Hi, I've been talking to an integrator who fits out one visitor centre at a time. They want a life-size humanoid upper body next to the welcome desk: two arms with six powered joints each, five-fingered hands that close, a head that nods, no legs. It greets people, gestures, and lifts a drinks bottle (64 mm across) and sets it down. Their PC does the talking and thinking. It sends joint targets over Wi-Fi and needs a camera picture over USB, plus a signal when someone steps up to within a metre or so. We'd build five a year.

It should pass for an adult: 350 to 500 mm between the shoulder joints, shoulders 1.1 to 1.5 m off the floor, at least 600 mm from shoulder to fingertip. Each hand lifts 0.5 kg at full stretch for a few seconds, and holds 150 g in any pose for as long as they like. An arm should go from hanging to level in under three seconds. One person carries it in, so keep it to 6.5 kg with whatever it stands on and its power supply. The feet must stay inside a 1.4 m circle, and it mustn't tip on a 5 degree slope with both hands loaded. It's indoors and dry, on a 230 V socket, 250 W at most. Visitors stay behind a rope and an operator is nearby. I want a stop button that kills all motion, and letting it go again must start nothing. Their technician has to be able to swap an arm without soldering.

As you know, we're a small 3D printing workshop. Our beds take 200 x 200 mm, and there are only two of us to put these together, with nobody to make moulds.

## Design

**1. What the arm has to carry**
- I put the elbow 308 mm below the shoulder, the wrist 206 mm further on and the load 75 mm into the palm. At full stretch the load hangs 589 mm out: 4.9 N x 0.589 m = 2.9 N m. The arm itself adds about 1.3 N m (estimate), so shoulder pitch and roll each see 4.2 N m.
- With 150 g the shoulder sees 0.9 + 1.3 = 2.2 N m, and that has to be held without limit.
- So there are two duties, one judged against steady ratings and one against short-time ratings.

**2. A pipe skeleton with printed joints**
- Printed limbs would need no sockets, but a tube printed upright splits between its layers, and the 211 mm shoulder bar is longer than the bed's side. I use 20 mm PVC water pipe with a 2.3 mm wall for the bar, upper arms and forearms, and print the joints, in PETG.
- With one loaded arm straight out sideways, the bar carries about 7.5 N m where it enters the centre tee: 7500 / 509 mm³ = 15 MPa, against a yield near 50 for PVC-U. Holding 150 g without limit makes it 4.8 N m, or 9 MPa, against the 25 that such pipe is rated for over 50 years.
- Cross bolts and epoxy hold every pipe end. The bolts set the length, so each end stands 0.5 mm off its socket's floor.

**3. Standing up within 6.5 kg**
- A weighted base would be steadier but uses up the mass limit. A telescopic light stand weighs 0.9 kg and puts the shoulder axis at 1319 mm.
- Its feet span 2 x (620 + 16) = 1272 mm. The tipping edge is 620 x cos 60° = 310 mm from the pole. Loaded arms move the centre of mass about 100 mm toward it, at 1.1 m height: atan(210 / 1100) = 11 degrees.
- The 0.9 kg supply is strapped to the pole, about 0.7 m above the floor.

**4. A motor at every joint**
Motors in the chest would lighten the arms, but their cables would cross three shoulder axes and couple them. With a drive at each joint, the arm also comes off as a unit.

| Axis | Needs, 0.5 kg | Steady / short-time |
|---|---|---|
| Shoulder pitch, roll | 4.2 N m | 2.5 / 6 |
| Arm twist | 1.6 | 2.5 / 6 |
| Elbow | 4.9 x 0.281 + 0.2 = 1.6 | 1.8 / 5.4 |
| Forearm turn, wrist at 45°, bottle's centre 32 mm off the pads | 4.9 x 0.062 + 0.02 = 0.32 | 0.13 / 0.4 |
| Wrist | 4.9 x 0.075 + 0.02 = 0.39 | 0.17 / 0.54 |

- The elbow's standard-size hobby servo would be simpler at the shoulder too, but its steady 1.8 N m is below the 2.2 N m of the endless hold. Pitch and roll therefore get 37 mm gear motors, and the twist gets the same kind.
- Their bridges chop at 1 A, which keeps the gearboxes at their limit: 0.88 A x 0.019 N m/A x 600 x 0.6 = 6 N m.
- The wrist gains torque from a 13 to 19 tooth gear pair.

**5. Keeping the arm's weight out of the gearboxes**
- The arm hangs on the pitch motor's 6 mm shaft. Two 696 bearings 15.3 mm apart carry it: (4.2 N m + 15 N x 0.059 m) / 0.0153 m = 330 N, and 350 N at the front one. The gearbox then gives only torque.
- The bare flatted shaft bends with 4.95 N m / 17.7 mm³ = 280 MPa. Whether it takes the payload isn't shown: the motor's maker must name the shaft's steel, which has to bear this with the notch at the flat's end, lift after lift. If it can't, the shaft must be of a stronger one. Nobody may lean on the hand.
- Below the roll body, two 6802 bearings 7 mm apart take about 3.5 N m, or 500 N each.
- The yoke and the elbow fork each have a flanged F624 bearing opposite their drive. The drive's own output bearing still carries the other end: about 4.2 N m / 0.057 m = 74 N at the roll motor. Its maker must confirm that load, or the yoke's front cheek needs a bearing too. A 6802 takes most of the hand's load off the small turn servo, though a single bearing still tilts by its play.
- One steel flange hub fits all six motor shafts. Its broached flat sees about 500 MPa at 6 N m (estimate), so it is pre-tempered 42CrMo4, which yields at 750.

**6. Knowing where the shoulders are**
Counting motor turns loses the position whenever the mains is switched off. Geared potentiometers keep it. Their travel is 300 degrees, and the widest use is the twist: 160 x 22 / 14 = 251 degrees.

**7. One servo for five fingers**
- A servo for each finger would allow pointing, but puts five motors and their leads at the end of the arm. One winch servo pulls five nylon lines instead, and rubber cords open the fingers.
- The line winds at 3.25 mm radius: 0.13 N m / 0.00325 m = 40 N.
- The lines cross the wrist in a PTFE sheath, so bending the wrist doesn't pull them.
- Rubber pads hold the bottle: about 10 N of grip (estimate) x 0.8 friction = 8 N against 4.9 N.

**8. Seeing people, and stopping**
- A webcam rides on the head servo. An ultrasonic ranger looks 35 degrees down, so its beam meets the floor 1.3 / tan 35° = 1.9 m ahead.
- A PC supply gives 12 V and 5 V. With every drive at its peak that is 12 A x 12 V + 7.5 A x 5 V = 182 W.
- The stop button opens the supply's power-on line. That line is held by the supply's own power-good signal, so releasing the button starts nothing.
- The boards sit behind two chest plates on the pole. A one-piece chest, 238 mm wide, doesn't fit the bed.

**9. Wiring that lets an arm go**
Cables run outside and loop freely over each shoulder, which gives slack for its three axes. Every lead of an arm has a plug joint. The 12 V elbows, 5 V servos and potentiometers use pitches of 3.96, 2.5 and 2 mm, so these three kinds can't be mixed up. Plugs of one kind still can, so each pair needs a label.

**Making**
- Prints (39 kinds): filament suits five sets a year without tooling. Each piece is laid so that its main bending runs along the layers where the shape allows.
- Bearing seats: milled or reamed after printing, because our printers don't hold the bearings' 0.03 mm press.
- Pipes: sawn and drilled.
- Flange hubs (6): turned, broached, drilled and tapped.
- Circuit boards (2): FR4.
- Bought: stand, supply, motors, servos, bearings, potentiometers, bridges, camera, ranger.

**Assembly and service**
1. Strap the supply to the stand and fit the stand head.
2. Fit tee, ranger, head and both pitch drives to the bar, then set it on the stand.
3. Clamp the chest and its boards to the pole.
4. Build each arm from the yoke down to the hand.
5. Slide the arms onto the pitch shafts, drill the set screws' spots through the hubs and tighten.
6. Lay and plug the harness, calibrate, and try the stop.

To swap an arm, part eight plugs, cut the ties and loosen one set screw. The new hub may need a fresh spot.

**Check against the brief**
- Shoulder joints 430 mm apart (350 to 500), axis at 1319 mm (1100 to 1500): met.
- Reach: 308 + 206 + 103 + 94 = about 710 mm against 600: met.
- 0.5 kg for seconds: every axis is under its short-time rating; to be tested. The controller sets the load down after 5 s if a wrist or forearm turn is over its rating.
- 150 g held: shoulder 2.2 of 2.5 N m, wrist 0.13 of 0.17, forearm turn 0.11 of 0.13. The margins are thin and the arm's weight is an estimate: to be tested.
- Closing of the five fingers, and bottle grip: to be tested.
- Hanging to level: 90 / 45 degrees a second = 2 s; to be tested under load.
- Mass: 3.7 + 0.9 + 0.9 = 5.5 kg, estimated; to be weighed.
- Footprint 1272 mm against 1400: met. Slope: 11 degrees against 5, to be tested.
- 230 V: met. 250 W: the 182 W peak draws about 230 W from the socket at 80 percent efficiency (estimate), to be tested.
- Stop button: it cuts every drive, and releasing it starts nothing; to be tested. Killing all motion is missed, because elbows and wrists then sink under their own weight. The rubber cords may also open a hand that holds a bottle. Before release, elbow, forearm turn, wrist and grip need drives that hold without power, light enough for the shoulder's spare 2.5 - 2.2 = 0.3 N m. Whether the gear motors hold a loaded arm unpowered must be checked too.
- Wi-Fi link and visitor sensing: to be tested.
- Arm swap without soldering: met.
- Six powered joints in each arm, nodding head, USB camera: met.
- 200 mm print bed: met; the widest print, the supply bracket, is 157 mm.

**Weak spots**
- A push of 5.5 x 9.81 x 0.31 / 1.3 = 13 N at shoulder height tips it, so the rope matters. It doesn't stop the operator or an outstretched arm, so safety against a push is missed: before release a rigid strut must also tie the pole to the welcome desk, as the feet keep the two too far apart for a clamp. The buyer must first say how far off and how high the desk is, and what it can be screwed to. Then the strut's section and both its fixings have to be worked out for a push from any side, clear of the arms and, together with whatever the drives that hold without power add, within the spare 6.5 - 5.5 = 1.0 kg. The model still lacks both this strut and the drives that hold without power.
- Without power the elbows and wrists sink, as no joint has a brake. The arm joints have no hard stops either. A shoulder drive that overruns can break its potentiometer, so before release the cradle cap, yoke and adapter need stops that take the motors' 6 N m.
- The fingers close together, and the index meets the side of the thumb, not its tip.
- Pressing in the pitch shaft loads the gearbox's case, so a tight shaft is polished first.
- An occasional yoke will need a hub screw's hole eased by hand.

design.py (build123d, millimetres) builds the pieces and their assembly, and ends with product, the parts list, where each made piece names the folder of its shop programs. Its other words: bodies: what moves as one, the first standing still; joins: how the copies of a body hold; joints: a tree, each at 0 in the pose drawn; flexible: thin and springy; couples: gears, screws, belts and cables; cables: drawn only; order: each copy with the way it comes from, and how far; show: about six seconds of the product at work; yearly: how many are made in a year; spec: the ratings, loads, sizes and flows of such a product; drives: what moves each axis; tools: tool points with their payload. Part 1 of 4:

FILE: design.py
"""A printed humanoid upper body on a light stand, with two six-axis arms and tendon hands."""
import math
from collections import defaultdict

from build123d import *


RIGHT, LEFT = -1, 1  # the robot's own sides, as the sign of x
SIDES = {RIGHT: "right", LEFT: "left"}
X, Y, Z = Vector(1, 0, 0), Vector(0, 1, 0), Vector(0, 0, 1)

# Skeleton
BAR_Z = 1300  # shoulder bar above the floor
SHOULDER_X, UPPER_ARM, FOREARM = 215, 308, 206
AXES = ("shoulder pitch", "shoulder roll", "arm twist", "elbow", "forearm turn", "wrist")
POSE = {RIGHT: (-12.5, 6.5, 19.5, 105, 29, 18), LEFT: (0, 2, 36.5, 94, 17, 22)}  # from the hanging arm, palm to the rear
RANGES = ((-45, 135), (0, 110), (-80, 80), (0, 120), (-90, 90), (-45, 45))
HEAD_LEAN, HEAD_PITCH, HEAD_RANGE = 15, 5, 30
GRIP_OPEN, GRIP_SHUT = 380, 190  # degrees of the spool from the half-closed hand to the flat hand and to the fist, 32 mm of line in all

# Fits of printed pieces
PLAY, LEAD = 0.3, 0.5
PRESS, PIN_PRESS, TAIL_PRESS, KNURL_PRESS, PILOT_PLAY = 0.03, 0.02, 0.07, 0.1, 0.1
M2_CLEAR, M3_CLEAR, M4_CLEAR, M6_CLEAR, SMALL_CLEAR = 2.2, 3.4, 4.5, 6.6, 2.5
PILOT, SMALL_PILOT = 2.4, 1.9  # for 2.9 and 2.2 tapping screws
HEAD_ROOM, SMALL_HEAD_ROOM, SINK_D, INSERT_D, INSERT_L = 6.2, 4.6, 6.8, 4, 4
NUTS = {2: (4, 1.6), 3: (5.5, 2.4), 4: (7, 3.2), 6: (10, 5.2)}  # ISO 4032: across flats, height
THIN_NUT_H, LOCK_NUT_H = 2, 4
WASHERS = {3: (3.2, 7, 0.5), 6: (6.4, 12, 1.6)}  # ISO 7089: bore, outside, thickness

# Pipes: 20 mm PVC water pipe
PIPE_D, PIPE_WALL, PIPE_GAP = 20, 2.3, 0.5  # the ends stand off the sockets' floors: the cross bolts locate them, and epoxy fills the sockets' play
BOLT_FIT = {3: 3.1, 4: 4.1}  # cross bolts and hub screws carry torque, so their holes are drilled close
DOWEL_D, DOWEL_L = 3, 8
SOCKET_D, SOCKET_BORE, SOCKET_FLATS, SOCKET_DEPTH, SOCKET_BEAD = 26, PIPE_D + PLAY, 25, 14, 1.5
BAR_HALF, BAR_BOLT_X, TEE_BOLT_X, PIPE_BOLT_IN = 106, 99, 8, 7

# 37 mm gear motors, 16 mm potentiometers and their gears
GEARBOX_D, MOTOR_BOSS_D, MOTOR_BOSS_H, MOTOR_PCD = 37, 12, 3, 31
SHAFT_D, SHAFT_FLAT, SHAFT_OFFSET = 6, 2.5, 7
LONG_MOTOR = dict(gearbox=26, can_d=28, can=30, offset=SHAFT_OFFSET)
SHORT_MOTOR = dict(gearbox=25, can_d=33, can=23, offset=0)
MOTOR_TAG_R, MOTOR_TAG_H = 10, 3
PITCH_SHAFT, ROLL_SHAFT, TWIST_SHAFT = (51, 20), (17, 14), (36, 15)  # length from the gearbox, length of the flat
MOTOR_SCREWS = [(MOTOR_PCD / 2 * math.cos(math.radians(a)), MOTOR_PCD / 2 * math.sin(math.radians(a))) for a in (0, 60, 120, 180, 240, 300)]
POT_D, POT_H, POT_BUSH_D, POT_BUSH_H, POT_SHAFT_D = 16.5, 8, 7, 7, 6
POT_TAB_W, POT_TAB_R, POT_LUG_PITCH, POT_LUG_H, POT_WALL, POT_NUT, POT_NUT_ROOM = 15, 12.5, 5, 6, 3, (10, 2), 15
LONG_POT, SHORT_POT = 20, 15
MODULE, BACKLASH, PRESSURE_ANGLE, GEAR_W = 1.25, 0.25, 20, 4
PITCH_TEETH, ROLL_TEETH, TWIST_TEETH, WRIST_TEETH = (14, 14), (28, 18), (22, 14), (19, 13)  # on the joint, on its mate
PITCH_MESH, ROLL_MESH, TWIST_MESH, WRIST_MESH = (MODULE * sum(t) / 2 for t in (PITCH_TEETH, ROLL_TEETH, TWIST_TEETH, WRIST_TEETH))

# Flange hub, the same on all six motor shafts. Its unbroken broached flat carries the 6 N m at 500 MPa; pre-tempered 42CrMo4 yields at 750.
HUB_D, HUB_FLANGE, HUB_BOSS_D, HUB_BOSS_L, HUB_TAIL_D, HUB_L, HUB_SET_Z, HUB_CHAMFER = 22, 3, 13, 9, 10, 13.5, 5.5, 0.3
HUB_PLAY, HUB_PILOT, HUB_SINK = 0.02, 5, 1
HUB_PCD = 17
SET_POINT, SET_SPOT = 0.8, 1.2  # a set screw's cone point sits this deep in a spot opposite the flat, drilled through the hub at assembly
HUB_BORE = SHAFT_D + 2 * HUB_PLAY
HUB_SCREWS = [(HUB_PCD / 2 * math.cos(math.radians(a)), HUB_PCD / 2 * math.sin(math.radians(a))) for a in range(30, 360, 60)]
ROLL_HUB_SCREWS = HUB_SCREWS[1::2]
IDLER, PITCH_BEARING, NECK_BEARING = (4, 6.9, 13, 5), (6, 8.9, 15, 5), (15, 17.9, 24, 5)  # F624, 696 and 6802: bore, inner ring, outside, width
IDLER_FLANGE = (15, 1)
IDLER_PLAY, IDLER_REACH = 0.2, 2.6  # from the cheek to the idler's inner ring, and on to its nut

# Shoulder pitch: cradle, cap and hub sleeve
CRADLE_X, CRADLE_RISE, CRADLE_D, CRADLE_L = 148, 26, 46, 61
CRADLE_RIM_D, CRADLE_RIM_L, CRADLE_SOCKET_L, CAP_T, CAP_SCREW = 52, 9, 25, 11, 15.2
CAP_SCREW_SEAT, STEADY_X, STEADY_SCREW_L = 7, -4.5, 8
# The arm hangs in two bearings, 15.3 apart, in the cap and its spigot. With the payload at full reach they carry 330 and 350 N, and the gearbox only torque.
CAP_SPIGOT, PITCH_SPACER = 14, (SHAFT_D + PLAY, 14.4, 10.3)  # the spacer's bore, outside and length
PITCH_SPACER_END = (8.8, 0.5)  # its ends' diameter and length: they touch only the 696's inner rings
PITCH_END_ROOM = 0.2  # between the front bearing and the heads that shut it in
PITCH_SEAT = 2 * PITCH_BEARING[3] + PITCH_SPACER[2] + PITCH_END_ROOM
CAP_MOTOR_SCREWS = [MOTOR_SCREWS[k] for k in (0, 3, 4, 5)]
SHOULDER_RISE = CRADLE_RISE - SHAFT_OFFSET
SLEEVE_PLATE, SLEEVE_STEPS, SLEEVE_L = (36, 3.5), ((30, 7), (25, 12.5)), 18  # width or diameter, and length from the yoke
PITCH_GEAR_X = 18.5

# Shoulder roll: yoke and roll body, from the crossing of the shoulder axes
YOKE_R, YOKE_BACK, YOKE_HALF, YOKE_WALL, YOKE_WEB, YOKE_FILLET = 23, 31, 41, 5, 8, 3
YOKE_INSIDE = YOKE_HALF - YOKE_WALL
ROLL_R, ROLL_DROP, ROLL_HALF, ROLL_WALL, ROLL_FOOT = 22, 44, 22, 3, (48, 20)
ROLL_MOTOR_Y, ROLL_POT_Y, ROLL_GEAR_Y = -ROLL_HALF + ROLL_WALL, -14.5, HUB_BOSS_L + GEAR_W - YOKE_INSIDE
COVER_T, COVER_WALL, ROLL_CAP_D, ROLL_CAP_END = 7, 1.6, 39, 35
ROLL_BOLT, ROLL_BOSS_D, WIRE_HOLE = (16.5, -23), 9, 6
ADAPTER_W, ADAPTER_FRONT, ADAPTER_BACK, ADAPTER_H, ADAPTER_R = 50, -31, 29, 19, 7
ADAPTER_SCREWS, ADAPTER_SEAT, ADAPTER_CEILING = [(x, y) for x in (-18, 18) for y in (-14, 4)], 9, 4
ADAPTER_DOWELS = [(x, -5) for x in (-18, 18)]
TWIST_HUB_SCREWS = [(y, -x) for x, y in (HUB_SCREWS[k] for k in (0, 1, 3, 4))]  # the hub's set screw looks to the front
NECK_D, NECK_L, NECK_SPACER = 31, 6.5, (21, 23.8, 2)  # the spacer lies between the neck's two bearings
NECK_END, NECK_SEAT = ADAPTER_H + NECK_L, 2 * NECK_BEARING[3] + NECK_SPACER[2]
TWIST_POT_ANGLE, TWIST_POT_DROP = 55, 10
TWIST_POT = (TWIST_MESH * math.cos(math.radians(TWIST_POT_ANGLE)), TWIST_MESH * math.sin(math.radians(TWIST_POT_ANGLE)))

# Arm twist: lid, cup and base, down from the shoulder
CUP_D, CUP_DROP, CUP_H, CUP_WALL, CUP_SCREW_R = 50, 81, 55, 3, 21.8
CUP_RECESS, CUP_NOTCH, CUP_SEAM = (9, 3.5, 9), (7, 6), (13, 0.8, 0.5)  # the seam: its drop, width and depth
LID_T, LID_CHAMFER, LID_SEAT, LID_GAP = 6.5, 3.5, 4, 0.5
LID_SHOULDER, LID_SPIGOT, LID_SPIGOT_D = CUP_DROP - ROLL_DROP - NECK_END, NECK_SEAT - 0.4, NECK_BEARING[0] + PRESS
BASE_T, BASE_SOCKET_L, BASE_BOLT_DROP, BASE_SEAT = 6, 27, 17, 3.5
CUP_SCREWS = [(CUP_SCREW_R * math.cos(math.radians(a)), CUP_SCREW_R * math.sin(math.radians(a))) for a in (90, 210, 330)]

# Hobby servos, from the bottom of the case: standard and micro size. The lead leaves the case's end under the output, at the height "lead".
SERVO = dict(w=20, l=40, nose=10, tab=27.5, tab_t=2.5, span=54.5, pitch=48, across=(-5, 5), hole=4.2, top=37, cap_d=13, cap=39.5, spline=6, height=44.5, lead=4)
MICRO = dict(w=12, l=23, nose=6, tab=16, tab_t=2, span=32, pitch=28, across=(0,), hole=2.3, top=22.5, cap_d=11.5, cap=26.5, spline=4.8, height=30, lead=3)
GROMMET, LEAD_SLOT, LEAD_NOTCH, LEAD_SLIT = (5, 2, 4), 5.4, 1.8, 2.2
HORN_D, HORN_T, HORN_PCD = 20, 2.5, 14
HORN_SCREWS = [(HORN_PCD / 2 * a, HORN_PCD / 2 * b) for a, b in ((1, 0), (0, 1), (-1, 0), (0, -1))]
SPLINE_TEETH, SPLINE_TOOTH, SPLINE_GRIP, SPLINE_THREAD = 20, 0.25, 3, 6
CROSS_SPAN, CROSS_W, CROSS_T, CROSS_HUB, CROSS_TOP = 17, 4, 1.5, 7, 31  # the micro servos' own cross horn
CROSS_SEAT, CROSS_SEAT_D, CROSS_SEAT_T, CROSS_SCREW = CROSS_TOP - CROSS_T, 17.9, 2.5, 3.5  # the face that takes it, and the screw's head above that

# Elbow, from its axis; +x is the outer side
ELBOW_SERVO_X, ELBOW_OUT, ELBOW_HALF, ELBOW_LOW, ELBOW_FLOOR = 14.5, 19.5, 13, 18, 32.5
FORK_CHEEK, FORK_R, FORK_WEB, FORK_FLOOR, FORK_LOW = 4, 13, 23.5, 27, 31
FORK_HORN_X, FORK_IDLER_X = ELBOW_SERVO_X - SERVO["height"], ELBOW_OUT + 0.5
FORK_IN, FORK_OUT = FORK_HORN_X - FORK_CHEEK, FORK_IDLER_X + IDLER[3]

# Forearm turn and wrist, down from the elbow; -y is the back of the hand
FORE_PIPE_END, TURN_SERVO_DROP, TURN_BLOCK_W, TURN_BLOCK_H, TURN_WALL = 89, 91.5, 22, 12, 2.2
TURN_HUB_LIP, TURN_HUB_SCREWS = 2, ((-5, 0), (5, 0), (0, -5))
TURN_HUB_L = TURN_HUB_LIP + NECK_BEARING[3]
COLLAR_D, COLLAR_END, COLLAR_SCREW_X, COLLAR_SEAT = 29, CROSS_SEAT + TURN_HUB_L, 9.6, 4  # its end is measured from the servo's bottom
RETAINER_T, RETAINER_BORE, RETAINER_R, LUG_D, LUG_L = 2, 21.6, 14.5, 5.4, 9
RETAINER_SCREWS = [(RETAINER_R * math.cos(math.radians(a)), RETAINER_R * math.sin(math.radians(a))) for a in (90, 210, 330)]
WRIST_DROP = TURN_SERVO_DROP + COLLAR_END
FOOT_D, FOOT_T, FOOT_GAP, FOOT_SEAT = 23, 6.5, RETAINER_T + 0.5, 4.5
BEAM_W, BEAM_Y, PAD_Y, RIB_T, RIB_Y = 18, (4, 12), 2.5, 2.8, 18
GRIP_SERVO_DROP, PIVOT_DROP, PIVOT_PAD_D = 19, FOREARM - WRIST_DROP, 20
SPACER_D, SPACER_L, SPACER_SEAT, SPACER_THREAD = 5, 30, 5.8, 8
SPOOL_D, SPOOL_CORE, SPOOL_W, SPOOL_T, SPOOL_WRAP = 9, 6, 5, 9.5, 450  # the last: degrees of line on the core, half closed
SHEATH, SHEATH_BOSS, SHEATH_SEAT = (3, 2), (7, 7), 4  # PTFE tube that takes the tendons across the wrist; its sockets' diameter and length
SHEATH_START, SHEATH_END = Vector(-5.5, 30, -51), Vector(0, -3, -40)  # the sockets' mouths, on the wrist frame and on the palm
WRIST_GEAR_W, GEAR_WINDOW_D, GEAR_WINDOW_R, GEAR_KEY, GEAR_KEY_H = 6, 3, 7.4, 8.4, 3

# Hand, from the wrist axis, as the left hand: its thumb is toward -x
PALM_BACK, PALM_T, COLUMN_D, STEM_W, STEM_L = -14, 7, 16, 9, 56
KNUCKLES = {"index": (92, 30, 17), "middle": (103, 11, 8), "ring": (99, -7, -4), "little": (90, -24, -20), "thumb": (50, 48, 45)}  # along, toward the thumb, splay
THUMB_ROOT, THUMB_ROLL, BRANCH_L, KNUCKLE_SINK = 13, 38, 10, {"thumb": 2, "index": 2.4}
LINK_L, TIP_L, LINK_W, LINK_T, LINK_EDGE = 36, 22, 6, 6, 0.6
KNUCKLE_W, KNUCKLE_L, TONGUE_W, SLOT_W, SLOT_L, TONGUE_L = 8, 7, 2.8, 3.4, 4.2, 4.5
HEEL_L, HEEL_R, KNUCKLE_STOPS, KNUCKLE_MOST = 4.4, 1, {"index": -40}, 100  # a heel stops each knuckle when straight; the index's first bends back
PIN_D, PIN_CLEAR = 2, 2.2
EYE_D, EYE_HOLE, EYE_T, EYE_IN, EYE_OUT, GROOVE = 4.4, 1.6, 2, 10, 4.8, 1.8
PALM_EYE, PALM_EYE_Y, BRANCH_EYE_OUT, GUIDE_HOLE = 62, -5, 5.6, 3.5
BRANCH_GROOVE_L, KNOT_IN, SPARE_EYE = 13, 14.5, 0.45  # the last: how far along the thumb's branch
GRIP_PAD, PALM_PADS, PALM_PAD_H = (6, 5, 4), ((-13, -78), (-0.5, -80), (9.5, -77)), 3  # rubber: its two diameters and its height
BENDS = {"index": (-34, 64, 56), "middle": (32, 33, 52), "ring": (63, 65, 30), "little": (62, 60, 24), "thumb": (62, 57, 42)}
INDEX_FIST = 64  # it then closes on the thumb

# Head and ranger, from the bar's axis
HEAD_X, HEAD_WALL, HEAD_RISE, HEAD_HALF, HEAD_RING_L = -67, 3, 50, 13, 23
HEAD_LUG, HEAD_LUG_HALF, HEAD_SLIT, HEAD_BOLT_DROP = 21, 6, 1.5, 16.5
CAMERA, CAMERA_R, LENS_D, CLIP = (90, 28, 32), 5, 18, (50, 12, 20)
BRACKET_L, BRACKET_END, BRACKET_WALL, BRACKET_SCREW_X, BRACKET_BOSS = 28, 4, 3, 18, 2
RANGER_X, RANGER_TILT, RANGER_OUT, RANGER_MOUNT_L, RANGER_REST = 41, 35, 16.5, 48, (22, 10, 21)
RANGER, RANGER_HOLES, TRANSDUCER, TRANSDUCER_PITCH = (45, 20, 1.6), ((-20, 7.5), (20, -7.5)), (16, 12), 26  # HC-SR04
RANGER_CHIP, RANGER_LIFT, RANGER_RELIEF = (10, 6, 1.8), 2.5, (35, 10)  # the parts on its back, and the room for them between the pad's four feet
BAR_TIE_X = -33

# Stand, tee and supply, down from the bar
TEE_D, TEE_L, TEE_FLATS, TEE_TONGUE, TEE_DROP, TEE_SCREW_DROP = 27, 30, 26, 14, 40, 26
STAND_HEAD_W, STAND_HEAD_TOP, STAND_HEAD_LOW, STAND_SOCKET_D, STAND_SCREW_DROP = 30, 14, 47, 27, 69
STAND_NUT_WALL, STAND_NUT_BOSS, STAND_SCREW_L, TEE_SCREW_L = 7, 18, 16, 40
SPIGOT_D, SPIGOT_TOP, SPIGOT_FOOT = 16, 50, 82  # 16 mm light stand spigot
POLE_TUBES = ((19, SPIGOT_FOOT, 300), (22, 300, 500), (25, 500, 1100))  # diameter, from, to
POLE_COLLARS = ((30, 285, 341), (32, 484, 538), (34, 780, 860), (34, 1070, 1105))
LEG_D, LEG_SPREAD, LEG_ROOT = 19, 620, (30, 845)
WING, WING_HUB, FLIP_LEVER = (36, 11, 16), (14, 6), (48, 24, 4)
SUPPLY, SUPPLY_Y, SUPPLY_DROP = (150, 86, 140), 20, 545  # ATX
SUPPLY_SCREWS = ((-69, 6), (69, 6), (69, 70), (-45, 80))  # ATX pattern, from the supply's front face
SHELF_T, SHELF_WINDOW, SADDLE_W, SADDLE_L, SADDLE_FLARE = 6, (124, 22, 74), 22, 42, 14
SHELF_LIP = (3, 8)
BAND_W, BAND_T, BAND_DROP = 12, 0.6, 28
FUSE_BOX, FUSE_BOX_X, FUSE_BOX_PITCH, FUSE_BOX_FOOT = (56, 18, 16), 36, 48, 2.5
FUSES = [8 * (k - 2) for k in range(5)]
STOP_BOX, STOP_HEAD, GLAND, STOP_AT = (68, 55), (40, 29, 26), (15, 14, 12), (330, -480)  # on the floor, at the end of its lead

# Chest, from the bar's axis
CHEST_Y, CHEST_T, CHEST_SEAM = 16, 4, 0.15
CHEST_EDGE = ((45, -39), (74, -43), (99, -50), (114, -61), (119, -77), (115, -103), (105, -133), (92, -156), (76, -173), (55, -185), (27, -191))
CHEST_TOP, CHEST_LOW = -38, -192
CHEST_SLOTS = (((14, -92), (14, -138), 5), ((33, -74), (33, -164), 9), ((52, -73), (52, -164), 9), ((71, -73), (71, -120), 9), ((89, -72), (89, -99), 9), ((93, -121), (75, -152), 11))
SPINE_W, SPINE_TOP, SPINE_LOW, SPINE_FRONT, SPINE_SCREWS = 20, -84, -186, 5, [(x, z) for x in (-6, 6) for z in (-104, -176)]
CHEST_TIES, TIE_W, TIE_T = (-89, -117), 3.6, 1
SPINE_EARS, SPINE_BOLT = (25, 16, 28), (-11.5, -150)  # over both ears, their reach and their height; the bolt's y and z
BOSS_D, BOSS_H, BOARD_T = 6, 5, 1.6
DRIVER_SIZE, DRIVER_PITCH, DRIVERS = 43, 37, ((-80, -86), (0, -64), (80, -86))  # dual H-bridge modules
XH, PH, VH = 2.5, 2, 3.96  # pitches of the JST plug families. No plug fits a socket of another voltage.
SERVO_BOARD, SERVO_BOARD_AT, SERVO_BOARD_HOLES = (34, 134), (-40, -110), [(2.5, y) for y in (-50, 7, 62.5)]
SERVO_ROWS = {"right elbow": -38.5, "left elbow": -28, "right turn": -17.5, "right wrist": -10, "right grip": -2.5,
              "head": 14, "left turn": 21.5, "left wrist": 29, "left grip": 36.5}  # its sockets, by their y
SERVO_PLUGS = {name: VH if "elbow" in name else XH for name in SERVO_ROWS}  # 12 V and 5 V
SERVO_ROW_X, SERVO_LINK, SERVO_TERMINAL, TERMINAL_PITCH = -5, (-8.5, 63), (-8, -61.5), 5.08  # the sockets' middle pins, and the screw terminal's first
CONTROLLER, CONTROLLER_PITCH, CONTROLLER_AT, BOARD_HOLE = (76, 80), (49, 72), (18, -131), 3.2
# Sockets of the controller: family, pins, first pin's x and y, turn
SOCKETS = {"right driver": (XH, 5, 26, 25, 180), "twist driver": (XH, 5, 5, 34, 180), "left driver": (XH, 5, -16, 25, 180),
           **{f"right pot {k + 1}": (PH, 3, 33, 4 - 13 * k, 90) for k in range(3)}, **{f"left pot {k + 1}": (PH, 3, -33, 9 - 13 * k, 270) for k in range(3)},
           "ranger": (PH, 4, -17.5, -35, 0), "supply": (XH, 4, -5, -35, 0), "servo board": (PH, 5, 9, -35, 0), "stop": (XH, 2, 33, -33.5, 90)}

# Harness
PLUG_L, PLUG_DEPTH, BUNDLE_D, SERVO_BUNDLE_D = 26, 4, 12, 7
PLUG_JOINTS = {"Plug joint": (3, XH), "Elbow plug joint": (3, VH), "Sensor plug joint": (3, PH), "Motor plug joint": (2, XH)}  # ways and pitch: 5 V, 12 V, 3.3 V, gear motors
SIGNAL_WIRE, MOTOR_WIRE, POWER_WIRE, TENDON, ELASTIC = 1.6, 2, 2.4, 0.5, 1.1  # 0.25, 0.5 and 1 mm2; nylon line; 1.5 mm rubber cord, stretched by 80 %
CRADLE_TIE_X, CRADLE_TIE_ANGLE, ARM_TIE_DROP, FOREARM_TIE_DROP = 115, 22, 192, 54
POLE_TIE_DROPS = (245, 420)


def at(point, way=Z, x_dir=None):
    """A place at a point, with its z along way."""
    return Location(Plane(point, x_dir=x_dir, z_dir=way))


def front(y):
    """The plane with x and z as its axes at this y; a negative amount extrudes it to the rear."""
    return Plane.XZ.offset(-y)


def centred(size, middle=0):
    return middle - size / 2, middle + size / 2


def block(x, y, z, mode=Mode.ADD, place=Location()):
    """A box between two values on each axis."""
    with Locations(place * Pos(*(sum(span) / 2 for span in (x, y, z)))):
        Box(*(abs(b - a) for a, b in (x, y, z)), mode=mode)


def rod(d, start, way, length, end_d=None, mode=Mode.ADD):
    """A cylinder or cone from a point."""
    with Locations(at(start, way)):
        if end_d is None:
            Cylinder(d / 2, length, align=(Align.CENTER, Align.CENTER, Align.MIN), mode=mode)
        else:
            Cone(d / 2, end_d / 2, length, align=(Align.CENTER, Align.CENTER, Align.MIN), mode=mode)


def bore(d, start, way, depth, lead=0):
    """A hole from a point, with a lead-in chamfer or countersink at its mouth."""
    rod(d, start, way, depth, mode=Mode.SUBTRACT)
    if lead:
        rod(d + 2 * lead, start, way, lead, d, Mode.SUBTRACT)


def countersunk(start, way, depth):
    bore(M3_CLEAR, start, way, depth, (SINK_D - M3_CLEAR) / 2)


def hexagon(flats, place, height, mode=Mode.ADD):
    with BuildSketch(Plane(place)) as outline:
        RegularPolygon(flats / 2, 6, major_radius=False)
    extrude(outline.sketch, height, mode=mode)


def cross_bolt_seats(centre, size, flats):
    """A hole along y through a pipe socket, spot-faced for head and nut."""
    bore(BOLT_FIT[size], Vector(centre) - Y * flats, Y, 2 * flats)
    for way in (Y, -Y):
        bore(2.5 * size, Vector(centre) + way * (flats / 2), way, 1.5)


def pot_seat(place, depth, nut_depth=0):
    """Room for a potentiometer whose face lies on this place, its wall, and room for its nut. The terminal tab's slot clocks it."""
    plane = Plane(place)
    bore(POT_D + 2 * PLAY, plane.origin, -plane.z_dir, depth)
    block(centred(POT_TAB_W + 2 * PLAY), (-POT_TAB_R - 2 * PLAY, 0), (-depth, 0), Mode.SUBTRACT, place)
    bore(POT_BUSH_D + PLAY, plane.origin, plane.z_dir, POT_WALL, PLAY)
    if nut_depth:
        bore(POT_NUT_ROOM, plane.origin + plane.z_dir * POT_WALL, plane.z_dir, nut_depth)


def tab_screws(size):
    """Where a servo's tab screws are; its output is at the origin and its case runs toward +y."""
    middle = size["l"] / 2 - size["nose"]
    return [(x, middle + end * size["pitch"] / 2) for end in (-1, 1) for x in size["across"]]


def servo_seat(size, place, pilot, depth, ends=(-1, 1)):
    """Pocket and pilot holes for a servo whose case stands on this place."""
    block(centred(size["w"] + 0.4), (-size["nose"] - 0.2, size["l"] - size["nose"] + 0.2), (-PLAY, size["tab"]), Mode.SUBTRACT, place)
    for x, y in tab_screws(size):
        if math.copysign(1, y) in ends:
            bore(pilot, (place * Pos(x, y, size["tab"])).position, -Plane(place).z_dir, depth)


def lead_way(size, place, width, reach):
    """A slot at the end of a servo's pocket, from its mouth to its floor, in which the lead slides in with the servo."""
    block(centred(width), (-size["nose"] - reach, 0), (-PLAY, size["tab"]), Mode.SUBTRACT, place)


def cross_outline(span, width):
    with BuildSketch() as outline:
        Circle((CROSS_HUB + width - CROSS_W) / 2)
        for turn in (0, 90):
            SlotOverall(span, width, rotation=turn)
    return outline.sketch


def horn_seat(height):
    """Grooves in the face z = 0 that take a cross horn's four arms, and a hole for the screw that clamps piece and horn onto the spline."""
    extrude(cross_outline(2 * CROSS_SPAN, CROSS_W + PILOT_PLAY), CROSS_T, mode=Mode.SUBTRACT)
    bore(M2_CLEAR, (0, 0, 0), Z, height)


def idler_seat(face, way):
    """Takes a flanged idler bearing from a cheek's outer face, as far as its flange."""
    bore(IDLER[2] - PRESS, face, way, IDLER[3])
    bore(IDLER_FLANGE[0] + 2 * PLAY, face, way, IDLER_FLANGE[1] + IDLER_PLAY)
    bore(IDLER[2] - PRESS, Vector(face) + way * (IDLER_FLANGE[1] + IDLER_PLAY), way, LEAD, PLAY)


def cheek_lead(centre, inward, end, r):
    """A lead-in chamfer round the end of a cheek's inner face."""
    with BuildSketch(Plane(centre, x_dir=end.cross(inward), z_dir=end)) as wedge:
        Polygon((r - 1, 0), (r + 1, 0), (r + 1, 2), align=None)
    revolve(wedge.sketch, Axis(centre, inward), 180, mode=Mode.SUBTRACT)


def gear_outline(teeth):
    """Involute teeth, one of them on +x."""
    pitch_r = MODULE * teeth / 2
    base_r, tip_r, root_r = pitch_r * math.cos(math.radians(PRESSURE_ANGLE)), pitch_r + MODULE, pitch_r - 1.25 * MODULE
    involute = lambda r: math.tan(a := math.acos(min(base_r / r, 1))) - a
    half = lambda r: (math.pi * MODULE - BACKLASH) / 4 / pitch_r + involute(pitch_r) - involute(r)
    start_r = max(base_r, root_r)
    with BuildSketch() as outline:
        with BuildLine():
            for k in range(teeth):
                point = lambda r, side, n=k: (r * math.cos(a := 2 * math.pi * n / teeth + side * half(r)), r * math.sin(a))
                for side in (-1, 1):
                    ThreePointArc(*(point(r, side) for r in (start_r, (start_r + tip_r) / 2, tip_r)))
                    if start_r > root_r:
                        Line(point(root_r, side), point(start_r, side))
                Line(point(tip_r, -1), point(tip_r, 1))
                Line(point(root_r, 1), point(root_r, -1, k + 1))
        make_face()
    return outline.sketch


def flatted_outline(play=0):
    """The motor shaft's section, with its flat toward -x."""
    with BuildSketch() as outline:
        Circle(SHAFT_D / 2 + play)
        with Locations((-SHAFT_FLAT - play, 0)):
            Rectangle(SHAFT_D, 2 * SHAFT_D, align=(Align.MAX, Align.CENTER), mode=Mode.SUBTRACT)
    return outline.sketch


def roll_outline(wall=0):
    """The roll body seen from the front: round over its axis, square below, with a wider foot."""
    with BuildSketch() as outline:
        Circle(ROLL_R - wall)
        Rectangle(2 * (ROLL_R - wall), ROLL_DROP - wall, align=(Align.CENTER, Align.MAX))
        with Locations((0, ROLL_FOOT[1] / 2 - ROLL_DROP)):
            Rectangle(ROLL_FOOT[0] - 2 * wall, ROLL_FOOT[1] - 2 * wall)
    return outline.sketch


def loop_outline(circles, grow=0, corners=()):
    """What a strap drawn tight round circles (x, y, r) and corners (x, y) encloses, grown by its thickness."""
    rounds = sorted([*circles, *((x, y, 0) for x, y in corners)], key=lambda c: math.atan2(c[1] - circles[0][1], c[0] - circles[0][0]) if c != circles[0] else -9)
    with BuildSketch() as outline:
        for x, y, r in rounds:
            if r + grow:
                with Locations((x, y)):
                    Circle(r + grow)
        touches = []
        for a, b in zip(rounds, rounds[1:] + rounds[:1]):
            out = math.atan2(b[1] - a[1], b[0] - a[0]) - math.acos((a[2] - b[2]) / math.dist(a[:2], b[:2]))
            for x, y, r in (a, b):
                point = (x + (r + grow) * math.cos(out), y + (r + grow) * math.sin(out))
                if not touches or math.dist(point, touches[-1]) > 1e-6:
                    touches.append(point)
        Polygon(*touches, align=None)
    return outline.sketch


def grid(middle, pitch):
    return [(middle[0] + a * pitch[0] / 2, middle[1] + b * pitch[1] / 2) for a in (-1, 1) for b in (-1, 1)]


# Where the bought drives lie in the pieces that hold them
PITCH_POT = at((CAP_T - POT_WALL, 0, PITCH_MESH - SHAFT_OFFSET), X, -Y)
ROLL_POT = at((0, ROLL_POT_Y, -ROLL_MESH), -Y, X)
TWIST_POT_SEAT = at((*TWIST_POT, -TWIST_POT_DROP), -Z, Y)
ELBOW_SERVO = at((ELBOW_SERVO_X, 0, 0), -X, -Y)
TURN_SERVO = at((0, 0, -TURN_SERVO_DROP), -Z, -X)
GRIP_SERVO = at((0, BEAM_Y[1] - MICRO["tab"], -GRIP_SERVO_DROP), Y, X)
WRIST_SERVO = at((0, PAD_Y + MICRO["tab"], WRIST_MESH - PIVOT_DROP), -Y, X)
TAB_NUT = Pos(*tab_screws(MICRO)[0], MICRO["tab"] - BEAM_Y[1] + PAD_Y)  # in a wrist or grip servo's own axes
HEAD_SERVO = at((HEAD_X + HEAD_WALL, 0, HEAD_RISE), X, -Y)
RANGER_SEAT = Rot(X=RANGER_TILT) * at((0, -RANGER_OUT, 0), -Y, X)
DRIVER_BOSSES = [p for middle in DRIVERS for p in grid(middle, (DRIVER_PITCH, DRIVER_PITCH))]
BOARD_BOSSES = [*DRIVER_BOSSES, *((SERVO_BOARD_AT[0] - x, SERVO_BOARD_AT[1] + y) for x, y in SERVO_BOARD_HOLES), *grid(CONTROLLER_AT, CONTROLLER_PITCH)]


def knuckle_place(digit, side=LEFT):
    """A digit's first pin in the palm: x along the pin, the digit toward -z."""
    along, across, splay = KNUCKLES[digit]
    thumb = digit == "thumb"
    return Pos(-side * across, PALM_BACK + LINK_T / 2 + KNUCKLE_SINK.get(digit, 0), -along) * Rot(Y=side * splay) * Rot(Z=-side * THUMB_ROLL * thumb)


# ---------------------------------------------------------------- pipes and hub

BAR_HOLES = [(BAR_HALF + side * x, BOLT_FIT[4]) for x in (TEE_BOLT_X, BAR_BOLT_X) for side in SIDES]
UPPER_PIPE_L = UPPER_ARM - ELBOW_FLOOR - (CUP_DROP + CUP_H + BASE_T)
FORE_PIPE_L = FORE_PIPE_END - FORK_FLOOR
UPPER_PIPE_HOLES = [(z, BOLT_FIT[3]) for z in (PIPE_BOLT_IN, UPPER_PIPE_L - BASE_BOLT_DROP)]
FORE_PIPE_HOLES = [(z, BOLT_FIT[3]) for z in (PIPE_BOLT_IN, FORE_PIPE_L - PIPE_BOLT_IN)]


def pipe(length, holes):
    """length is from one socket's floor, z = 0, to the other's."""
    with BuildPart() as part:
        with BuildSketch(Plane.XY.offset(PIPE_GAP)):
            Circle(PIPE_D / 2)
            Circle(PIPE_D / 2 - PIPE_WALL, mode=Mode.SUBTRACT)
        extrude(amount=length - 2 * PIPE_GAP)
        for z, d in holes:
            bore(d, (0, -PIPE_D, z), Y, 2 * PIPE_D)
    return part.part


def make_shoulder_bar():
    return pipe(2 * BAR_HALF, BAR_HOLES)


def make_upper_arm_pipe():
    return pipe(UPPER_PIPE_L, UPPER_PIPE_HOLES)


def make_forearm_pipe():
    return pipe(FORE_PIPE_L, FORE_PIPE_HOLES)


def make_flange_hub():
    """The flange's face is z = 0; the cone-point set screw on +x locks it along the shaft, and presses the shaft's flat onto the bore's."""
    with BuildPart() as part:
        with BuildSketch(Plane.XZ):
            for d, length in ((HUB_D, HUB_FLANGE), (HUB_BOSS_D, HUB_BOSS_L), (HUB_TAIL_D, HUB_L)):
                Rectangle(d / 2, length, align=(Align.MIN, Align.MAX))
        revolve(axis=Axis.Z)
        ends = part.edges().filter_by(GeomType.CIRCLE).group_by(Axis.Z)
        chamfer(ends[0] + ends[-1], HUB_CHAMFER)
        for z, way in ((0, -Z), (-HUB_L, Z)):
            bore(HUB_PILOT, (0, 0, z), way, HUB_L / 2, (HUB_BORE - HUB_PILOT) / 2 + HUB_CHAMFER)
        extrude(flatted_outline(HUB_PLAY), -HUB_L, mode=Mode.SUBTRACT)
        for x, y in HUB_SCREWS:
            bore(3, (x, y, 0), -Z, HUB_FLANGE)
        bore(4, (0, 0, -HUB_SET_Z), X, HUB_BOSS_D)
    return part.part


# ---------------------------------------------------------------- stand fittings and chest

def make_stand_head():
    """Two ears for the tee's tongue, over a socket for the stand's spigot. The origin is on the bar's axis."""
    half = STAND_HEAD_W / 2
    with BuildPart() as part:
        block((-half, half), (-half, half), (-STAND_HEAD_LOW, -STAND_HEAD_TOP))
        fillet(part.edges().filter_by(Axis.Y).group_by(Axis.Z)[-1], 6)
        rod(STAND_SOCKET_D, (0, 0, -STAND_HEAD_LOW), -Z, SPIGOT_FOOT - STAND_HEAD_LOW)
        with BuildSketch(Plane.XY.offset(-STAND_HEAD_LOW)):
            Rectangle(STAND_HEAD_W, STAND_HEAD_W)
        with BuildSketch(Plane.XY.offset(-STAND_HEAD_LOW - 9)):
            Circle(STAND_SOCKET_D / 2 - 1)
        loft()
        block(centred(STAND_NUT_BOSS), (-half - STAND_NUT_WALL, 0), (-SPIGOT_FOOT, -STAND_SCREW_DROP + 10))
        block((-half, half), centred(TEE_TONGUE + 0.2), (-TEE_DROP, 0), Mode.SUBTRACT)
        for x in centred(STAND_HEAD_W):
            for y in centred(half + TEE_TONGUE / 2):  # a flute down each side of each ear
                block(centred(2, x), centred(2, y), (-TEE_DROP, -STAND_HEAD_TOP - 6), Mode.SUBTRACT)
        bore(SPIGOT_D + PLAY, (0, 0, -SPIGOT_FOOT), Z, SPIGOT_FOOT - SPIGOT_TOP + 1, 1)
        bore(M6_CLEAR, (0, -half, -TEE_SCREW_DROP), Y, STAND_HEAD_W, LEAD)
        bore(M6_CLEAR, (0, -half - STAND_NUT_WALL, -STAND_SCREW_DROP), Y, half, LEAD)
        nut_y = (-half, -half + NUTS[6][1] + PLAY)  # the nut and its washer slide up a slot
        hexagon(NUTS[6][0] + PLAY, at((0, nut_y[0], -STAND_SCREW_DROP), Y, Z), nut_y[1] - nut_y[0], Mode.SUBTRACT)
        block(centred(NUTS[6][0] + PLAY), nut_y, (-SPIGOT_FOOT, -STAND_SCREW_DROP), Mode.SUBTRACT)
        _, washer_d, washer_t = WASHERS[6]
        bore(washer_d + PLAY, (0, -half - washer_t, -STAND_SCREW_DROP), Y, washer_t + PLAY)
        block(centred(washer_d + PLAY), (-half - washer_t, PLAY - half), (-SPIGOT_FOOT, -STAND_SCREW_DROP), Mode.SUBTRACT)
    return part.part


def make_bar_tee():
    with BuildPart() as part:
        with BuildSketch(Plane.YZ):
            Circle(TEE_D / 2)
            Rectangle(TEE_TONGUE, TEE_DROP, align=(Align.CENTER, Align.MAX))
        extrude(amount=TEE_L / 2, both=True)
        chamfer(part.edges().filter_by(Axis.X).group_by(Axis.Z)[0], 1)
        for side in SIDES:
            bore(SOCKET_BORE, (side * TEE_L / 2, 0, 0), -side * X, TEE_L / 2, LEAD)
            cross_bolt_seats((side * TEE_BOLT_X, 0, 0), 4, TEE_FLATS)
        bore(M6_CLEAR, (0, -TEE_TONGUE / 2, -TEE_SCREW_DROP), Y, TEE_TONGUE, LEAD)
    return part.part


SADDLE_FRONT, SADDLE_BACK = 7, SUPPLY_Y - 2


def make_supply_bracket():
    """A frame with a saddle for the pole. The supply is screwed onto the lower one, and the upper one's lip takes its top."""
    (width, depth, _), (lip, lip_h) = SUPPLY, SHELF_LIP
    with BuildPart() as part:
        with BuildSketch():
            with Locations((0, SUPPLY_Y)):
                RectangleRounded(width + 2 * (lip + PLAY), depth + lip + PLAY, 3, align=(Align.CENTER, Align.MIN))
            with Locations((0, SUPPLY_Y + sum(SHELF_WINDOW[1:]) / 2)):
                RectangleRounded(SHELF_WINDOW[0], SHELF_WINDOW[2] - SHELF_WINDOW[1], 8, mode=Mode.SUBTRACT)
        extrude(amount=-SHELF_T - lip_h)
        block(centred(width + 2 * PLAY), (0, SUPPLY_Y + depth + PLAY), (-SHELF_T - lip_h, -SHELF_T), Mode.SUBTRACT)
        with BuildSketch(front(SADDLE_FRONT)):
            half, wide = SADDLE_W / 2, SADDLE_W / 2 + SADDLE_FLARE
            Polygon((-wide, 0), (-wide, -SHELF_T), (-half, -SHELF_T - SADDLE_FLARE), (-half, -SADDLE_L), (half, -SADDLE_L), (half, -SHELF_T - SADDLE_FLARE), (wide, -SHELF_T), (wide, 0), align=None)
        extrude(amount=SADDLE_FRONT - SUPPLY_Y)
        bore(POLE_TUBES[2][0], (0, 0, 0), -Z, SADDLE_L)
        block(centred(SADDLE_W), (SADDLE_BACK, SUPPLY_Y), centred(BAND_W + 1, -BAND_DROP), Mode.SUBTRACT)
        for x, y in SUPPLY_SCREWS:
            bore(4, (x, SUPPLY_Y + y, 0), -Z, SHELF_T)
        for x in centred(FUSE_BOX_PITCH, FUSE_BOX_X):
            bore(PILOT, (x, SUPPLY_Y + SHELF_WINDOW[1] / 2, 0), -Z, SHELF_T)
    return part.part


SPINE_BACK = CHEST_Y - TIE_T - PLAY


def make_chest_spine():
    """A saddle between the pole and both chest plates, with a tunnel for each tie, and two ears that a bolt draws onto the pole."""
    (wide, reach, high), (bolt_y, bolt_z), pole = SPINE_EARS, SPINE_BOLT, POLE_TUBES[0][0]
    with BuildPart() as part:
        block(centred(wide), (-reach, CHEST_Y), centred(high, bolt_z))
        fillet(part.edges().filter_by(Axis.X).group_by(Axis.Y)[0], 3)
        block(centred(SPINE_W), (SPINE_FRONT, CHEST_Y), (SPINE_LOW, SPINE_TOP))
        bore(pole, (0, 0, SPINE_TOP), -Z, SPINE_TOP - SPINE_LOW)
        block(centred(pole), (-reach, 0), centred(high, bolt_z), Mode.SUBTRACT)
        bore(M3_CLEAR, (-wide / 2, bolt_y, bolt_z), X, wide)
        for z in CHEST_TIES:
            block(centred(SPINE_W), (SPINE_BACK, CHEST_Y), centred(TIE_W + 1, z), Mode.SUBTRACT)
        for x, z in SPINE_SCREWS:
            bore(PILOT, (x, CHEST_Y, z), -Y, 6.5)
    return part.part


def chest_plate(side):
    """A slotted half of the chest with the board bosses on its back. Its front is y = 0."""
    with BuildPart() as part:
        with BuildSketch(Plane.XZ) as outline:
            with BuildLine():
                Spline((CHEST_SEAM, CHEST_TOP), *CHEST_EDGE, (CHEST_SEAM, CHEST_LOW), tangents=((1, 0), (-1, 0)))
                Line((CHEST_SEAM, CHEST_LOW), (CHEST_SEAM, CHEST_TOP))
            make_face()
            fillet(outline.vertices().sort_by_distance((0, CHEST_TOP, 0))[0], 4)
            for start, end, width in CHEST_SLOTS:
                SlotCenterPoint((Vector(start) + Vector(end)) / 2, end, width, mode=Mode.SUBTRACT)
        extrude(amount=CHEST_T, dir=Y)
        if side == RIGHT:
            mirror(about=Plane.YZ, mode=Mode.REPLACE)
        for x, z in BOARD_BOSSES:
            if x * side > 0:
                rod(BOSS_D, (x, CHEST_T, z), Y, BOSS_H)
                bore(PILOT, (x, CHEST_T + BOSS_H, z), -Y, BOSS_H + (CHEST_T if (x, z) in DRIVER_BOSSES else 2))
        for x, z in SPINE_SCREWS:
            if x * side > 0:
                bore(M3_CLEAR, (x, 0, z), Y, CHEST_T)
    return part.part


def make_right_chest_plate():
    return chest_plate(RIGHT)


def make_left_chest_plate():
    return chest_plate(LEFT)


def circuit_board(size, holes):
    with BuildPart() as part:
        with BuildSketch():
            Rectangle(*size)
            with Locations(holes):
                Circle(BOARD_HOLE / 2, mode=Mode.SUBTRACT)
        extrude(amount=BOARD_T)
    return part.part


def make_controller_board():
    return circuit_board(CONTROLLER, grid((0, 0), CONTROLLER_PITCH))


def make_servo_board():
    return circuit_board(SERVO_BOARD, SERVO_BOARD_HOLES)


# ---------------------------------------------------------------- head

def make_head_mount():
    """A slit ring that clamps the bar, under an open-topped holder for the tilt servo. The origin is on the bar's axis."""
    top, seat_x, bolt_x = HEAD_RISE + SERVO["nose"], HEAD_X + HEAD_WALL + SERVO["tab"], HEAD_X + HEAD_RING_L / 2
    with BuildPart() as part:
        with BuildSketch(Plane.YZ.offset(HEAD_X)):
            Circle(HEAD_HALF)
            Rectangle(2 * HEAD_HALF, top, align=(Align.CENTER, Align.MIN))
            Rectangle(2 * HEAD_LUG_HALF, HEAD_LUG, align=(Align.CENTER, Align.MAX))
        extrude(amount=HEAD_RING_L)
        block((HEAD_X, seat_x), centred(2 * HEAD_HALF), (SOCKET_BORE / 2 + 1.5, top))
        bore(SOCKET_BORE - 0.2, (HEAD_X, 0, 0), X, HEAD_RING_L, LEAD)
        block((HEAD_X, seat_x), centred(HEAD_SLIT), (-HEAD_LUG, 0), Mode.SUBTRACT)
        bore(M3_CLEAR, (bolt_x, -HEAD_LUG_HALF, -HEAD_BOLT_DROP), Y, 2 * HEAD_LUG_HALF)
        servo_seat(SERVO, HEAD_SERVO, PILOT, 9, ends=(1,))
    return part.part


def make_camera_bracket():
    """A sleeve for the end of the webcam; its end wall, x = 0, is screwed to the servo's horn."""
    _, deep, high = CAMERA
    back = deep / 2 + BRACKET_WALL + BRACKET_BOSS
    with BuildPart() as part:
        with BuildSketch(Plane.YZ) as outside:
            Rectangle(deep + 2 * BRACKET_WALL, high + 2 * BRACKET_WALL)
            chamfer(outside.vertices(), 2)
        extrude(amount=BRACKET_L)
        chamfer(part.faces().sort_by(Axis.X)[0].edges(), 1)
        block((0, BRACKET_L), (0, back), centred(10))
        with BuildSketch(Plane.YZ.offset(BRACKET_END)):
            RectangleRounded(deep + PLAY, high + PLAY, CAMERA_R)
        extrude(amount=BRACKET_L, mode=Mode.SUBTRACT)
        chamfer(part.faces().sort_by(Axis.X)[-1].inner_wires()[0].edges(), LEAD)
        for y, z in HORN_SCREWS:
            countersunk((BRACKET_END, y, z), -X, BRACKET_END)
        bore(M3_CLEAR, (BRACKET_SCREW_X, back, 0), -Y, back)
        bore(INSERT_D, (BRACKET_SCREW_X, back, 0), -Y, INSERT_L)
    return part.part


def make_ranger_mount():
    """A sleeve on the bar with a slanted pad on whose four feet the ranger stands, and a block whose slot leads the webcam's cable to the rear."""
    wide, deep, high = RANGER_REST
    with BuildPart() as part:
        block(centred(RANGER_MOUNT_L), centred(RANGER[1] + 2), (-12, 0), place=RANGER_SEAT)
        fillet(part.edges().filter_by(Axis.X), 1)
        for size in ((RANGER_RELIEF[0], SOCKET_D), (RANGER_MOUNT_L, RANGER_RELIEF[1])):
            block(*map(centred, size), (-RANGER_LIFT, 0), Mode.SUBTRACT, RANGER_SEAT)
        rod(SOCKET_D, (-RANGER_MOUNT_L / 2, 0, 0), X, RANGER_MOUNT_L)
        block(centred(wide), centred(deep), (0, high))
        block(centred(4), (-2, deep), (high - 5, high), Mode.SUBTRACT)
        for side in SIDES:
            bore(SOCKET_BORE, (side * RANGER_MOUNT_L / 2, 0, 0), -side * X, RANGER_MOUNT_L / 2, LEAD)
        for x, y in RANGER_HOLES:
            bore(SMALL_PILOT, (RANGER_SEAT * Pos(x, y)).position, -Plane(RANGER_SEAT).z_dir, 6)
        rod(9, (0, SOCKET_D / 2 - 2, 0), Y, 4)  # boss for a set screw
        bore(M3_CLEAR, (0, 0, 0), Y, SOCKET_D)
        bore(INSERT_D, (0, SOCKET_D / 2 + 2, 0), -Y, INSERT_L)
    return part.part

# ---------------------------------------------------------------- shoulder pitch

def make_cradle():
    """A tube for the pitch motor over a socket for the bar's end. The origin is the middle of its mouth."""
    taper = (CRADLE_RIM_D - CRADLE_D) / 2
    with BuildPart() as part:
        with BuildSketch(Plane.XY):
            Polygon((-CRADLE_L, 0), (0, 0), (0, CRADLE_RIM_D / 2), (-CRADLE_RIM_L, CRADLE_RIM_D / 2), (-CRADLE_RIM_L - taper, CRADLE_D / 2), (-CRADLE_L, CRADLE_D / 2), align=None)
        revolve(axis=Axis.X)
        rod(TEE_D, (-CRADLE_L, 0, -CRADLE_RISE), X, CRADLE_SOCKET_L)
        for way in (Z, -Z):  # two screws steady the cap's spigot
            rod(HEAD_ROOM + 1, (STEADY_X, 0, 0), way, GEARBOX_D / 2 + STEADY_SCREW_L)
            bore(PILOT, (STEADY_X, 0, 0), way, CRADLE_RIM_D)
        bore(GEARBOX_D + PLAY, (0, 0, 0), -X, CAP_SPIGOT + LONG_MOTOR["gearbox"] + 0.5, LEAD)
        bore(LONG_MOTOR["can_d"] + PLAY, (0, 0, 0), -X, CRADLE_L)
        bore(SOCKET_BORE, (-CRADLE_L, 0, -CRADLE_RISE), X, BAR_HALF - CRADLE_X + CRADLE_L, LEAD)
        cross_bolt_seats((BAR_BOLT_X - CRADLE_X, 0, -CRADLE_RISE), 4, TEE_FLATS)
        for y, z in grid((0, 0), (2 * CAP_SCREW, 2 * CAP_SCREW)):
            bore(PILOT, (0, y, z), -X, CRADLE_RIM_L + 1)
    return part.part


def make_cradle_cap():
    """Holds the two ball bearings in which the arm hangs, and on its spigot the pitch motor, whose screws' heads shut them in. The potentiometer drops into a slot."""
    pot_z = PITCH_POT.position.Z
    with BuildPart() as part:
        rod(CRADLE_RIM_D, (0, 0, 0), X, CAP_T)
        rod(GEARBOX_D, (0, 0, 0), -X, CAP_SPIGOT)
        chamfer(part.faces().sort_by(Axis.X)[-1].edges(), 1)
        chamfer(part.faces().sort_by(Axis.X)[0].edges(), LEAD)
        bore(PITCH_BEARING[2] - PRESS, (CAP_T, 0, -SHAFT_OFFSET), -X, PITCH_SEAT, PLAY)
        bore(MOTOR_BOSS_D + PLAY, (-CAP_SPIGOT, 0, -SHAFT_OFFSET), X, CAP_SPIGOT, LEAD)
        for width, depth in ((POT_D + 2 * PLAY, CAP_T - POT_WALL), (POT_BUSH_D + PLAY, CAP_T)):
            bore(width, (0, 0, pot_z), X, depth)
            block((0, depth), centred(width), (pot_z, CRADLE_RIM_D), Mode.SUBTRACT)
        for y, z in CAP_MOTOR_SCREWS:
            bore(BOLT_FIT[3], (CAP_T, y, z), -X, CAP_T + CAP_SPIGOT)
        for y, z in grid((0, 0), (2 * CAP_SCREW, 2 * CAP_SCREW)):
            bore(M3_CLEAR, (0, y, z), X, CAP_T)
            bore(HEAD_ROOM, (CAP_SCREW_SEAT, y, z), X, CAP_T)
    return part.part


def make_pitch_spacer():
    """Lies between the inner rings of the two pitch bearings, and backs the rear one while the shaft is pressed in. Until then its belly keeps it in line in the seat."""
    inside, outside, length = PITCH_SPACER
    end_d, end_l = PITCH_SPACER_END
    taper = (outside - end_d) / 2
    with BuildPart() as part:
        rod(end_d, (0, 0, 0), Z, length)
        rod(outside, (0, 0, end_l + taper), Z, length - 2 * (end_l + taper))
        for end, way in ((Vector(), Z), (Z * length, -Z)):
            rod(end_d, end + way * end_l, way, taper, outside)
            bore(inside, end, way, length, PLAY)
    return part.part


def make_hub_sleeve():
    """Covers the pitch hub in three steps, and ends in the gear that turns the potentiometer. z = 0 lies on the yoke."""
    with BuildPart() as part:
        extrude(gear_outline(PITCH_TEETH[0]), -SLEEVE_L)
        with BuildSketch():
            RectangleRounded(SLEEVE_PLATE[0], SLEEVE_PLATE[0], 3)
        extrude(amount=-SLEEVE_PLATE[1])
        for d, length in SLEEVE_STEPS:
            rod(d, (0, 0, 0), -Z, length)
        bore(HUB_D + PLAY, (0, 0, 0), -Z, HUB_FLANGE + PLAY, LEAD)
        for d, length in ((HUB_BOSS_D, HUB_BOSS_L), (HUB_TAIL_D, HUB_L)):
            bore(d + PLAY, (0, 0, 0), -Z, length - HUB_SINK + PLAY)
        extrude(flatted_outline(PLAY / 3), -SLEEVE_L, mode=Mode.SUBTRACT)
        rod(SHAFT_D + 1.2, (0, 0, -SLEEVE_L), Z, LEAD, SHAFT_D + 0.2, Mode.SUBTRACT)
        bore(4.2, (0, 0, HUB_SINK - HUB_SET_Z), X, SLEEVE_PLATE[0])
    return part.part


def pot_gear(teeth):
    with BuildPart() as part:
        extrude(gear_outline(teeth), GEAR_W)
        bore(POT_SHAFT_D - KNURL_PRESS, (0, 0, 0), Z, GEAR_W, LEAD)
    return part.part


def make_small_pot_gear():
    return pot_gear(PITCH_TEETH[1])


# ---------------------------------------------------------------- shoulder roll

def make_yoke():
    """The pitch hub sits in a recess of its web, toward -x. The roll hub slides along a groove in its front cheek, and stops at the groove's end."""
    front_face = HUB_SINK - YOKE_INSIDE
    with BuildPart() as part:
        with BuildSketch(front(-YOKE_HALF)):
            Circle(YOKE_R)
            Rectangle(YOKE_BACK, 2 * YOKE_R, align=(Align.MAX, Align.CENTER))
        extrude(amount=-2 * YOKE_HALF)
        fillet(part.edges().filter_by(Axis.Z).group_by(Axis.X)[0], 2)
        with BuildSketch(Plane.XY):
            with Locations((YOKE_WEB - YOKE_BACK, front_face)):
                RectangleRounded(3 * YOKE_BACK, YOKE_INSIDE - front_face, YOKE_FILLET, align=Align.MIN)
        extrude(amount=YOKE_R, both=True, mode=Mode.SUBTRACT)
        cheek_lead((0, YOKE_INSIDE, 0), -Y, X, YOKE_R)
        with BuildSketch(front(front_face)):
            SlotCenterPoint((YOKE_R, 0), (0, 0), HUB_D + PILOT_PLAY)
        extrude(amount=HUB_SINK, mode=Mode.SUBTRACT)
        cheek_lead((0, front_face, 0), Y, X, YOKE_R - HUB_SINK / 2)
        bore(HUB_D + PILOT_PLAY, (-YOKE_BACK, 0, 0), X, HUB_SINK, PLAY)
        for a, b in HUB_SCREWS:
            bore(BOLT_FIT[3], (-YOKE_BACK, a, b), X, YOKE_WALL)
            bore(HEAD_ROOM, (YOKE_WALL - YOKE_BACK, a, b), X, YOKE_WEB - YOKE_WALL)
            bore(BOLT_FIT[3], (a, -YOKE_HALF, b), Y, YOKE_WALL)
        bore(SHAFT_D + 1, (0, -YOKE_HALF, 0), Y, YOKE_WALL, LEAD)
        idler_seat((0, YOKE_HALF, 0), -Y)
    return part.part


ROLL_BOLTS = [(side * ROLL_BOLT[0], ROLL_BOLT[1]) for side in SIDES]
FACE_SCREWS = [MOTOR_SCREWS[k] for k in (0, 1, 3, 4)]


def make_roll_body():
    """Holds the roll motor and its potentiometer, both put in from the rear."""
    with BuildPart() as part:
        extrude(front(-ROLL_HALF) * roll_outline(), -2 * ROLL_HALF)
        bore(GEARBOX_D + PLAY, (0, ROLL_HALF, 0), -Y, ROLL_HALF - ROLL_MOTOR_Y, LEAD)
        bore(MOTOR_BOSS_D + PLAY, (0, ROLL_MOTOR_Y, 0), -Y, ROLL_WALL, LEAD)
        for x, z in FACE_SCREWS:
            countersunk((x, -ROLL_HALF, z), Y, ROLL_WALL)
        pot_seat(ROLL_POT, ROLL_HALF - ROLL_POT_Y, ROLL_HALF)
        for x, z in ROLL_BOLTS:
            bore(M3_CLEAR, (x, ROLL_HALF, z), -Y, 2 * ROLL_HALF, LEAD)
        for x, y in ADAPTER_SCREWS:
            bore(PILOT, (x, y, -ROLL_DROP), Z, 12)
        for x, y in ADAPTER_DOWELS:
            bore(DOWEL_D - PIN_PRESS, (x, y, -ROLL_DROP), Z, DOWEL_L / 2 + 1, PLAY)
    return part.part


def make_roll_cover():
    """Closes the two sensor gears in; the potentiometer's slotted shaft shows through it."""
    face = -ROLL_HALF - COVER_T
    with BuildPart() as part:
        extrude(front(face) * roll_outline(), -COVER_T)
        chamfer(part.faces().sort_by(Axis.Y)[0].edges(), LEAD)
        extrude(front(face + COVER_WALL) * roll_outline(COVER_WALL), -COVER_T, mode=Mode.SUBTRACT)
        for x, z in ROLL_BOLTS:
            rod(ROLL_BOSS_D, (x, face + COVER_WALL, z), Y, COVER_T - COVER_WALL)
            bore(INSERT_D, (x, -ROLL_HALF, z), -Y, COVER_T - COVER_WALL)
        bore(HUB_D + 1, (0, face, 0), Y, COVER_WALL)
        bore(POT_SHAFT_D + 1, (0, face, -ROLL_MESH), Y, COVER_WALL)
    return part.part


def make_roll_cap():
    """Covers the motor's can and the potentiometer, and carries the idler's nut."""
    inside = ROLL_MOTOR_Y + SHORT_MOTOR["gearbox"] + SHORT_MOTOR["can"] + 1.8
    with BuildPart() as part:
        extrude(front(ROLL_HALF) * roll_outline(), -ROLL_WALL)
        rod(ROLL_CAP_D, (0, ROLL_HALF, 0), Y, ROLL_CAP_END - ROLL_HALF)
        chamfer(part.faces().sort_by(Axis.Y)[-1].edges(), 1)
        rod(IDLER[1], (0, ROLL_CAP_END, 0), Y, YOKE_INSIDE - IDLER_PLAY - ROLL_CAP_END)
        bore(SHORT_MOTOR["can_d"] + PLAY, (0, ROLL_HALF, 0), Y, inside - ROLL_HALF, LEAD)
        bore(M4_CLEAR - 0.3, (0, ROLL_HALF, 0), Y, YOKE_HALF)
        hexagon(NUTS[4][0] + PLAY, at((0, inside, 0), Y, X), YOKE_INSIDE - IDLER_PLAY - IDLER_REACH - inside, Mode.SUBTRACT)
        for side in SIDES:
            block(centred(3, side * MOTOR_TAG_R), (inside - 2.6, inside + 2), (-ROLL_CAP_D / 2, 2), Mode.SUBTRACT)
        with BuildSketch(front(ROLL_HALF)):
            with Locations((0, -ROLL_MESH - POT_TAB_R + 3)):
                SlotOverall(POT_TAB_W, WIRE_HOLE)
        extrude(amount=-ROLL_WALL, mode=Mode.SUBTRACT)
        for x, z in ROLL_BOLTS:
            bore(M3_CLEAR, (x, ROLL_HALF, z), Y, ROLL_WALL)
    return part.part


def make_roll_gear():
    """Pressed on the roll hub's tail, as far as its boss; it turns only the potentiometer."""
    with BuildPart() as part:
        extrude(gear_outline(ROLL_TEETH[0]), GEAR_W)
        bore(HUB_TAIL_D - TAIL_PRESS, (0, 0, GEAR_W), -Z, GEAR_W, PLAY)
    return part.part


def make_large_pot_gear():
    return pot_gear(ROLL_TEETH[1])
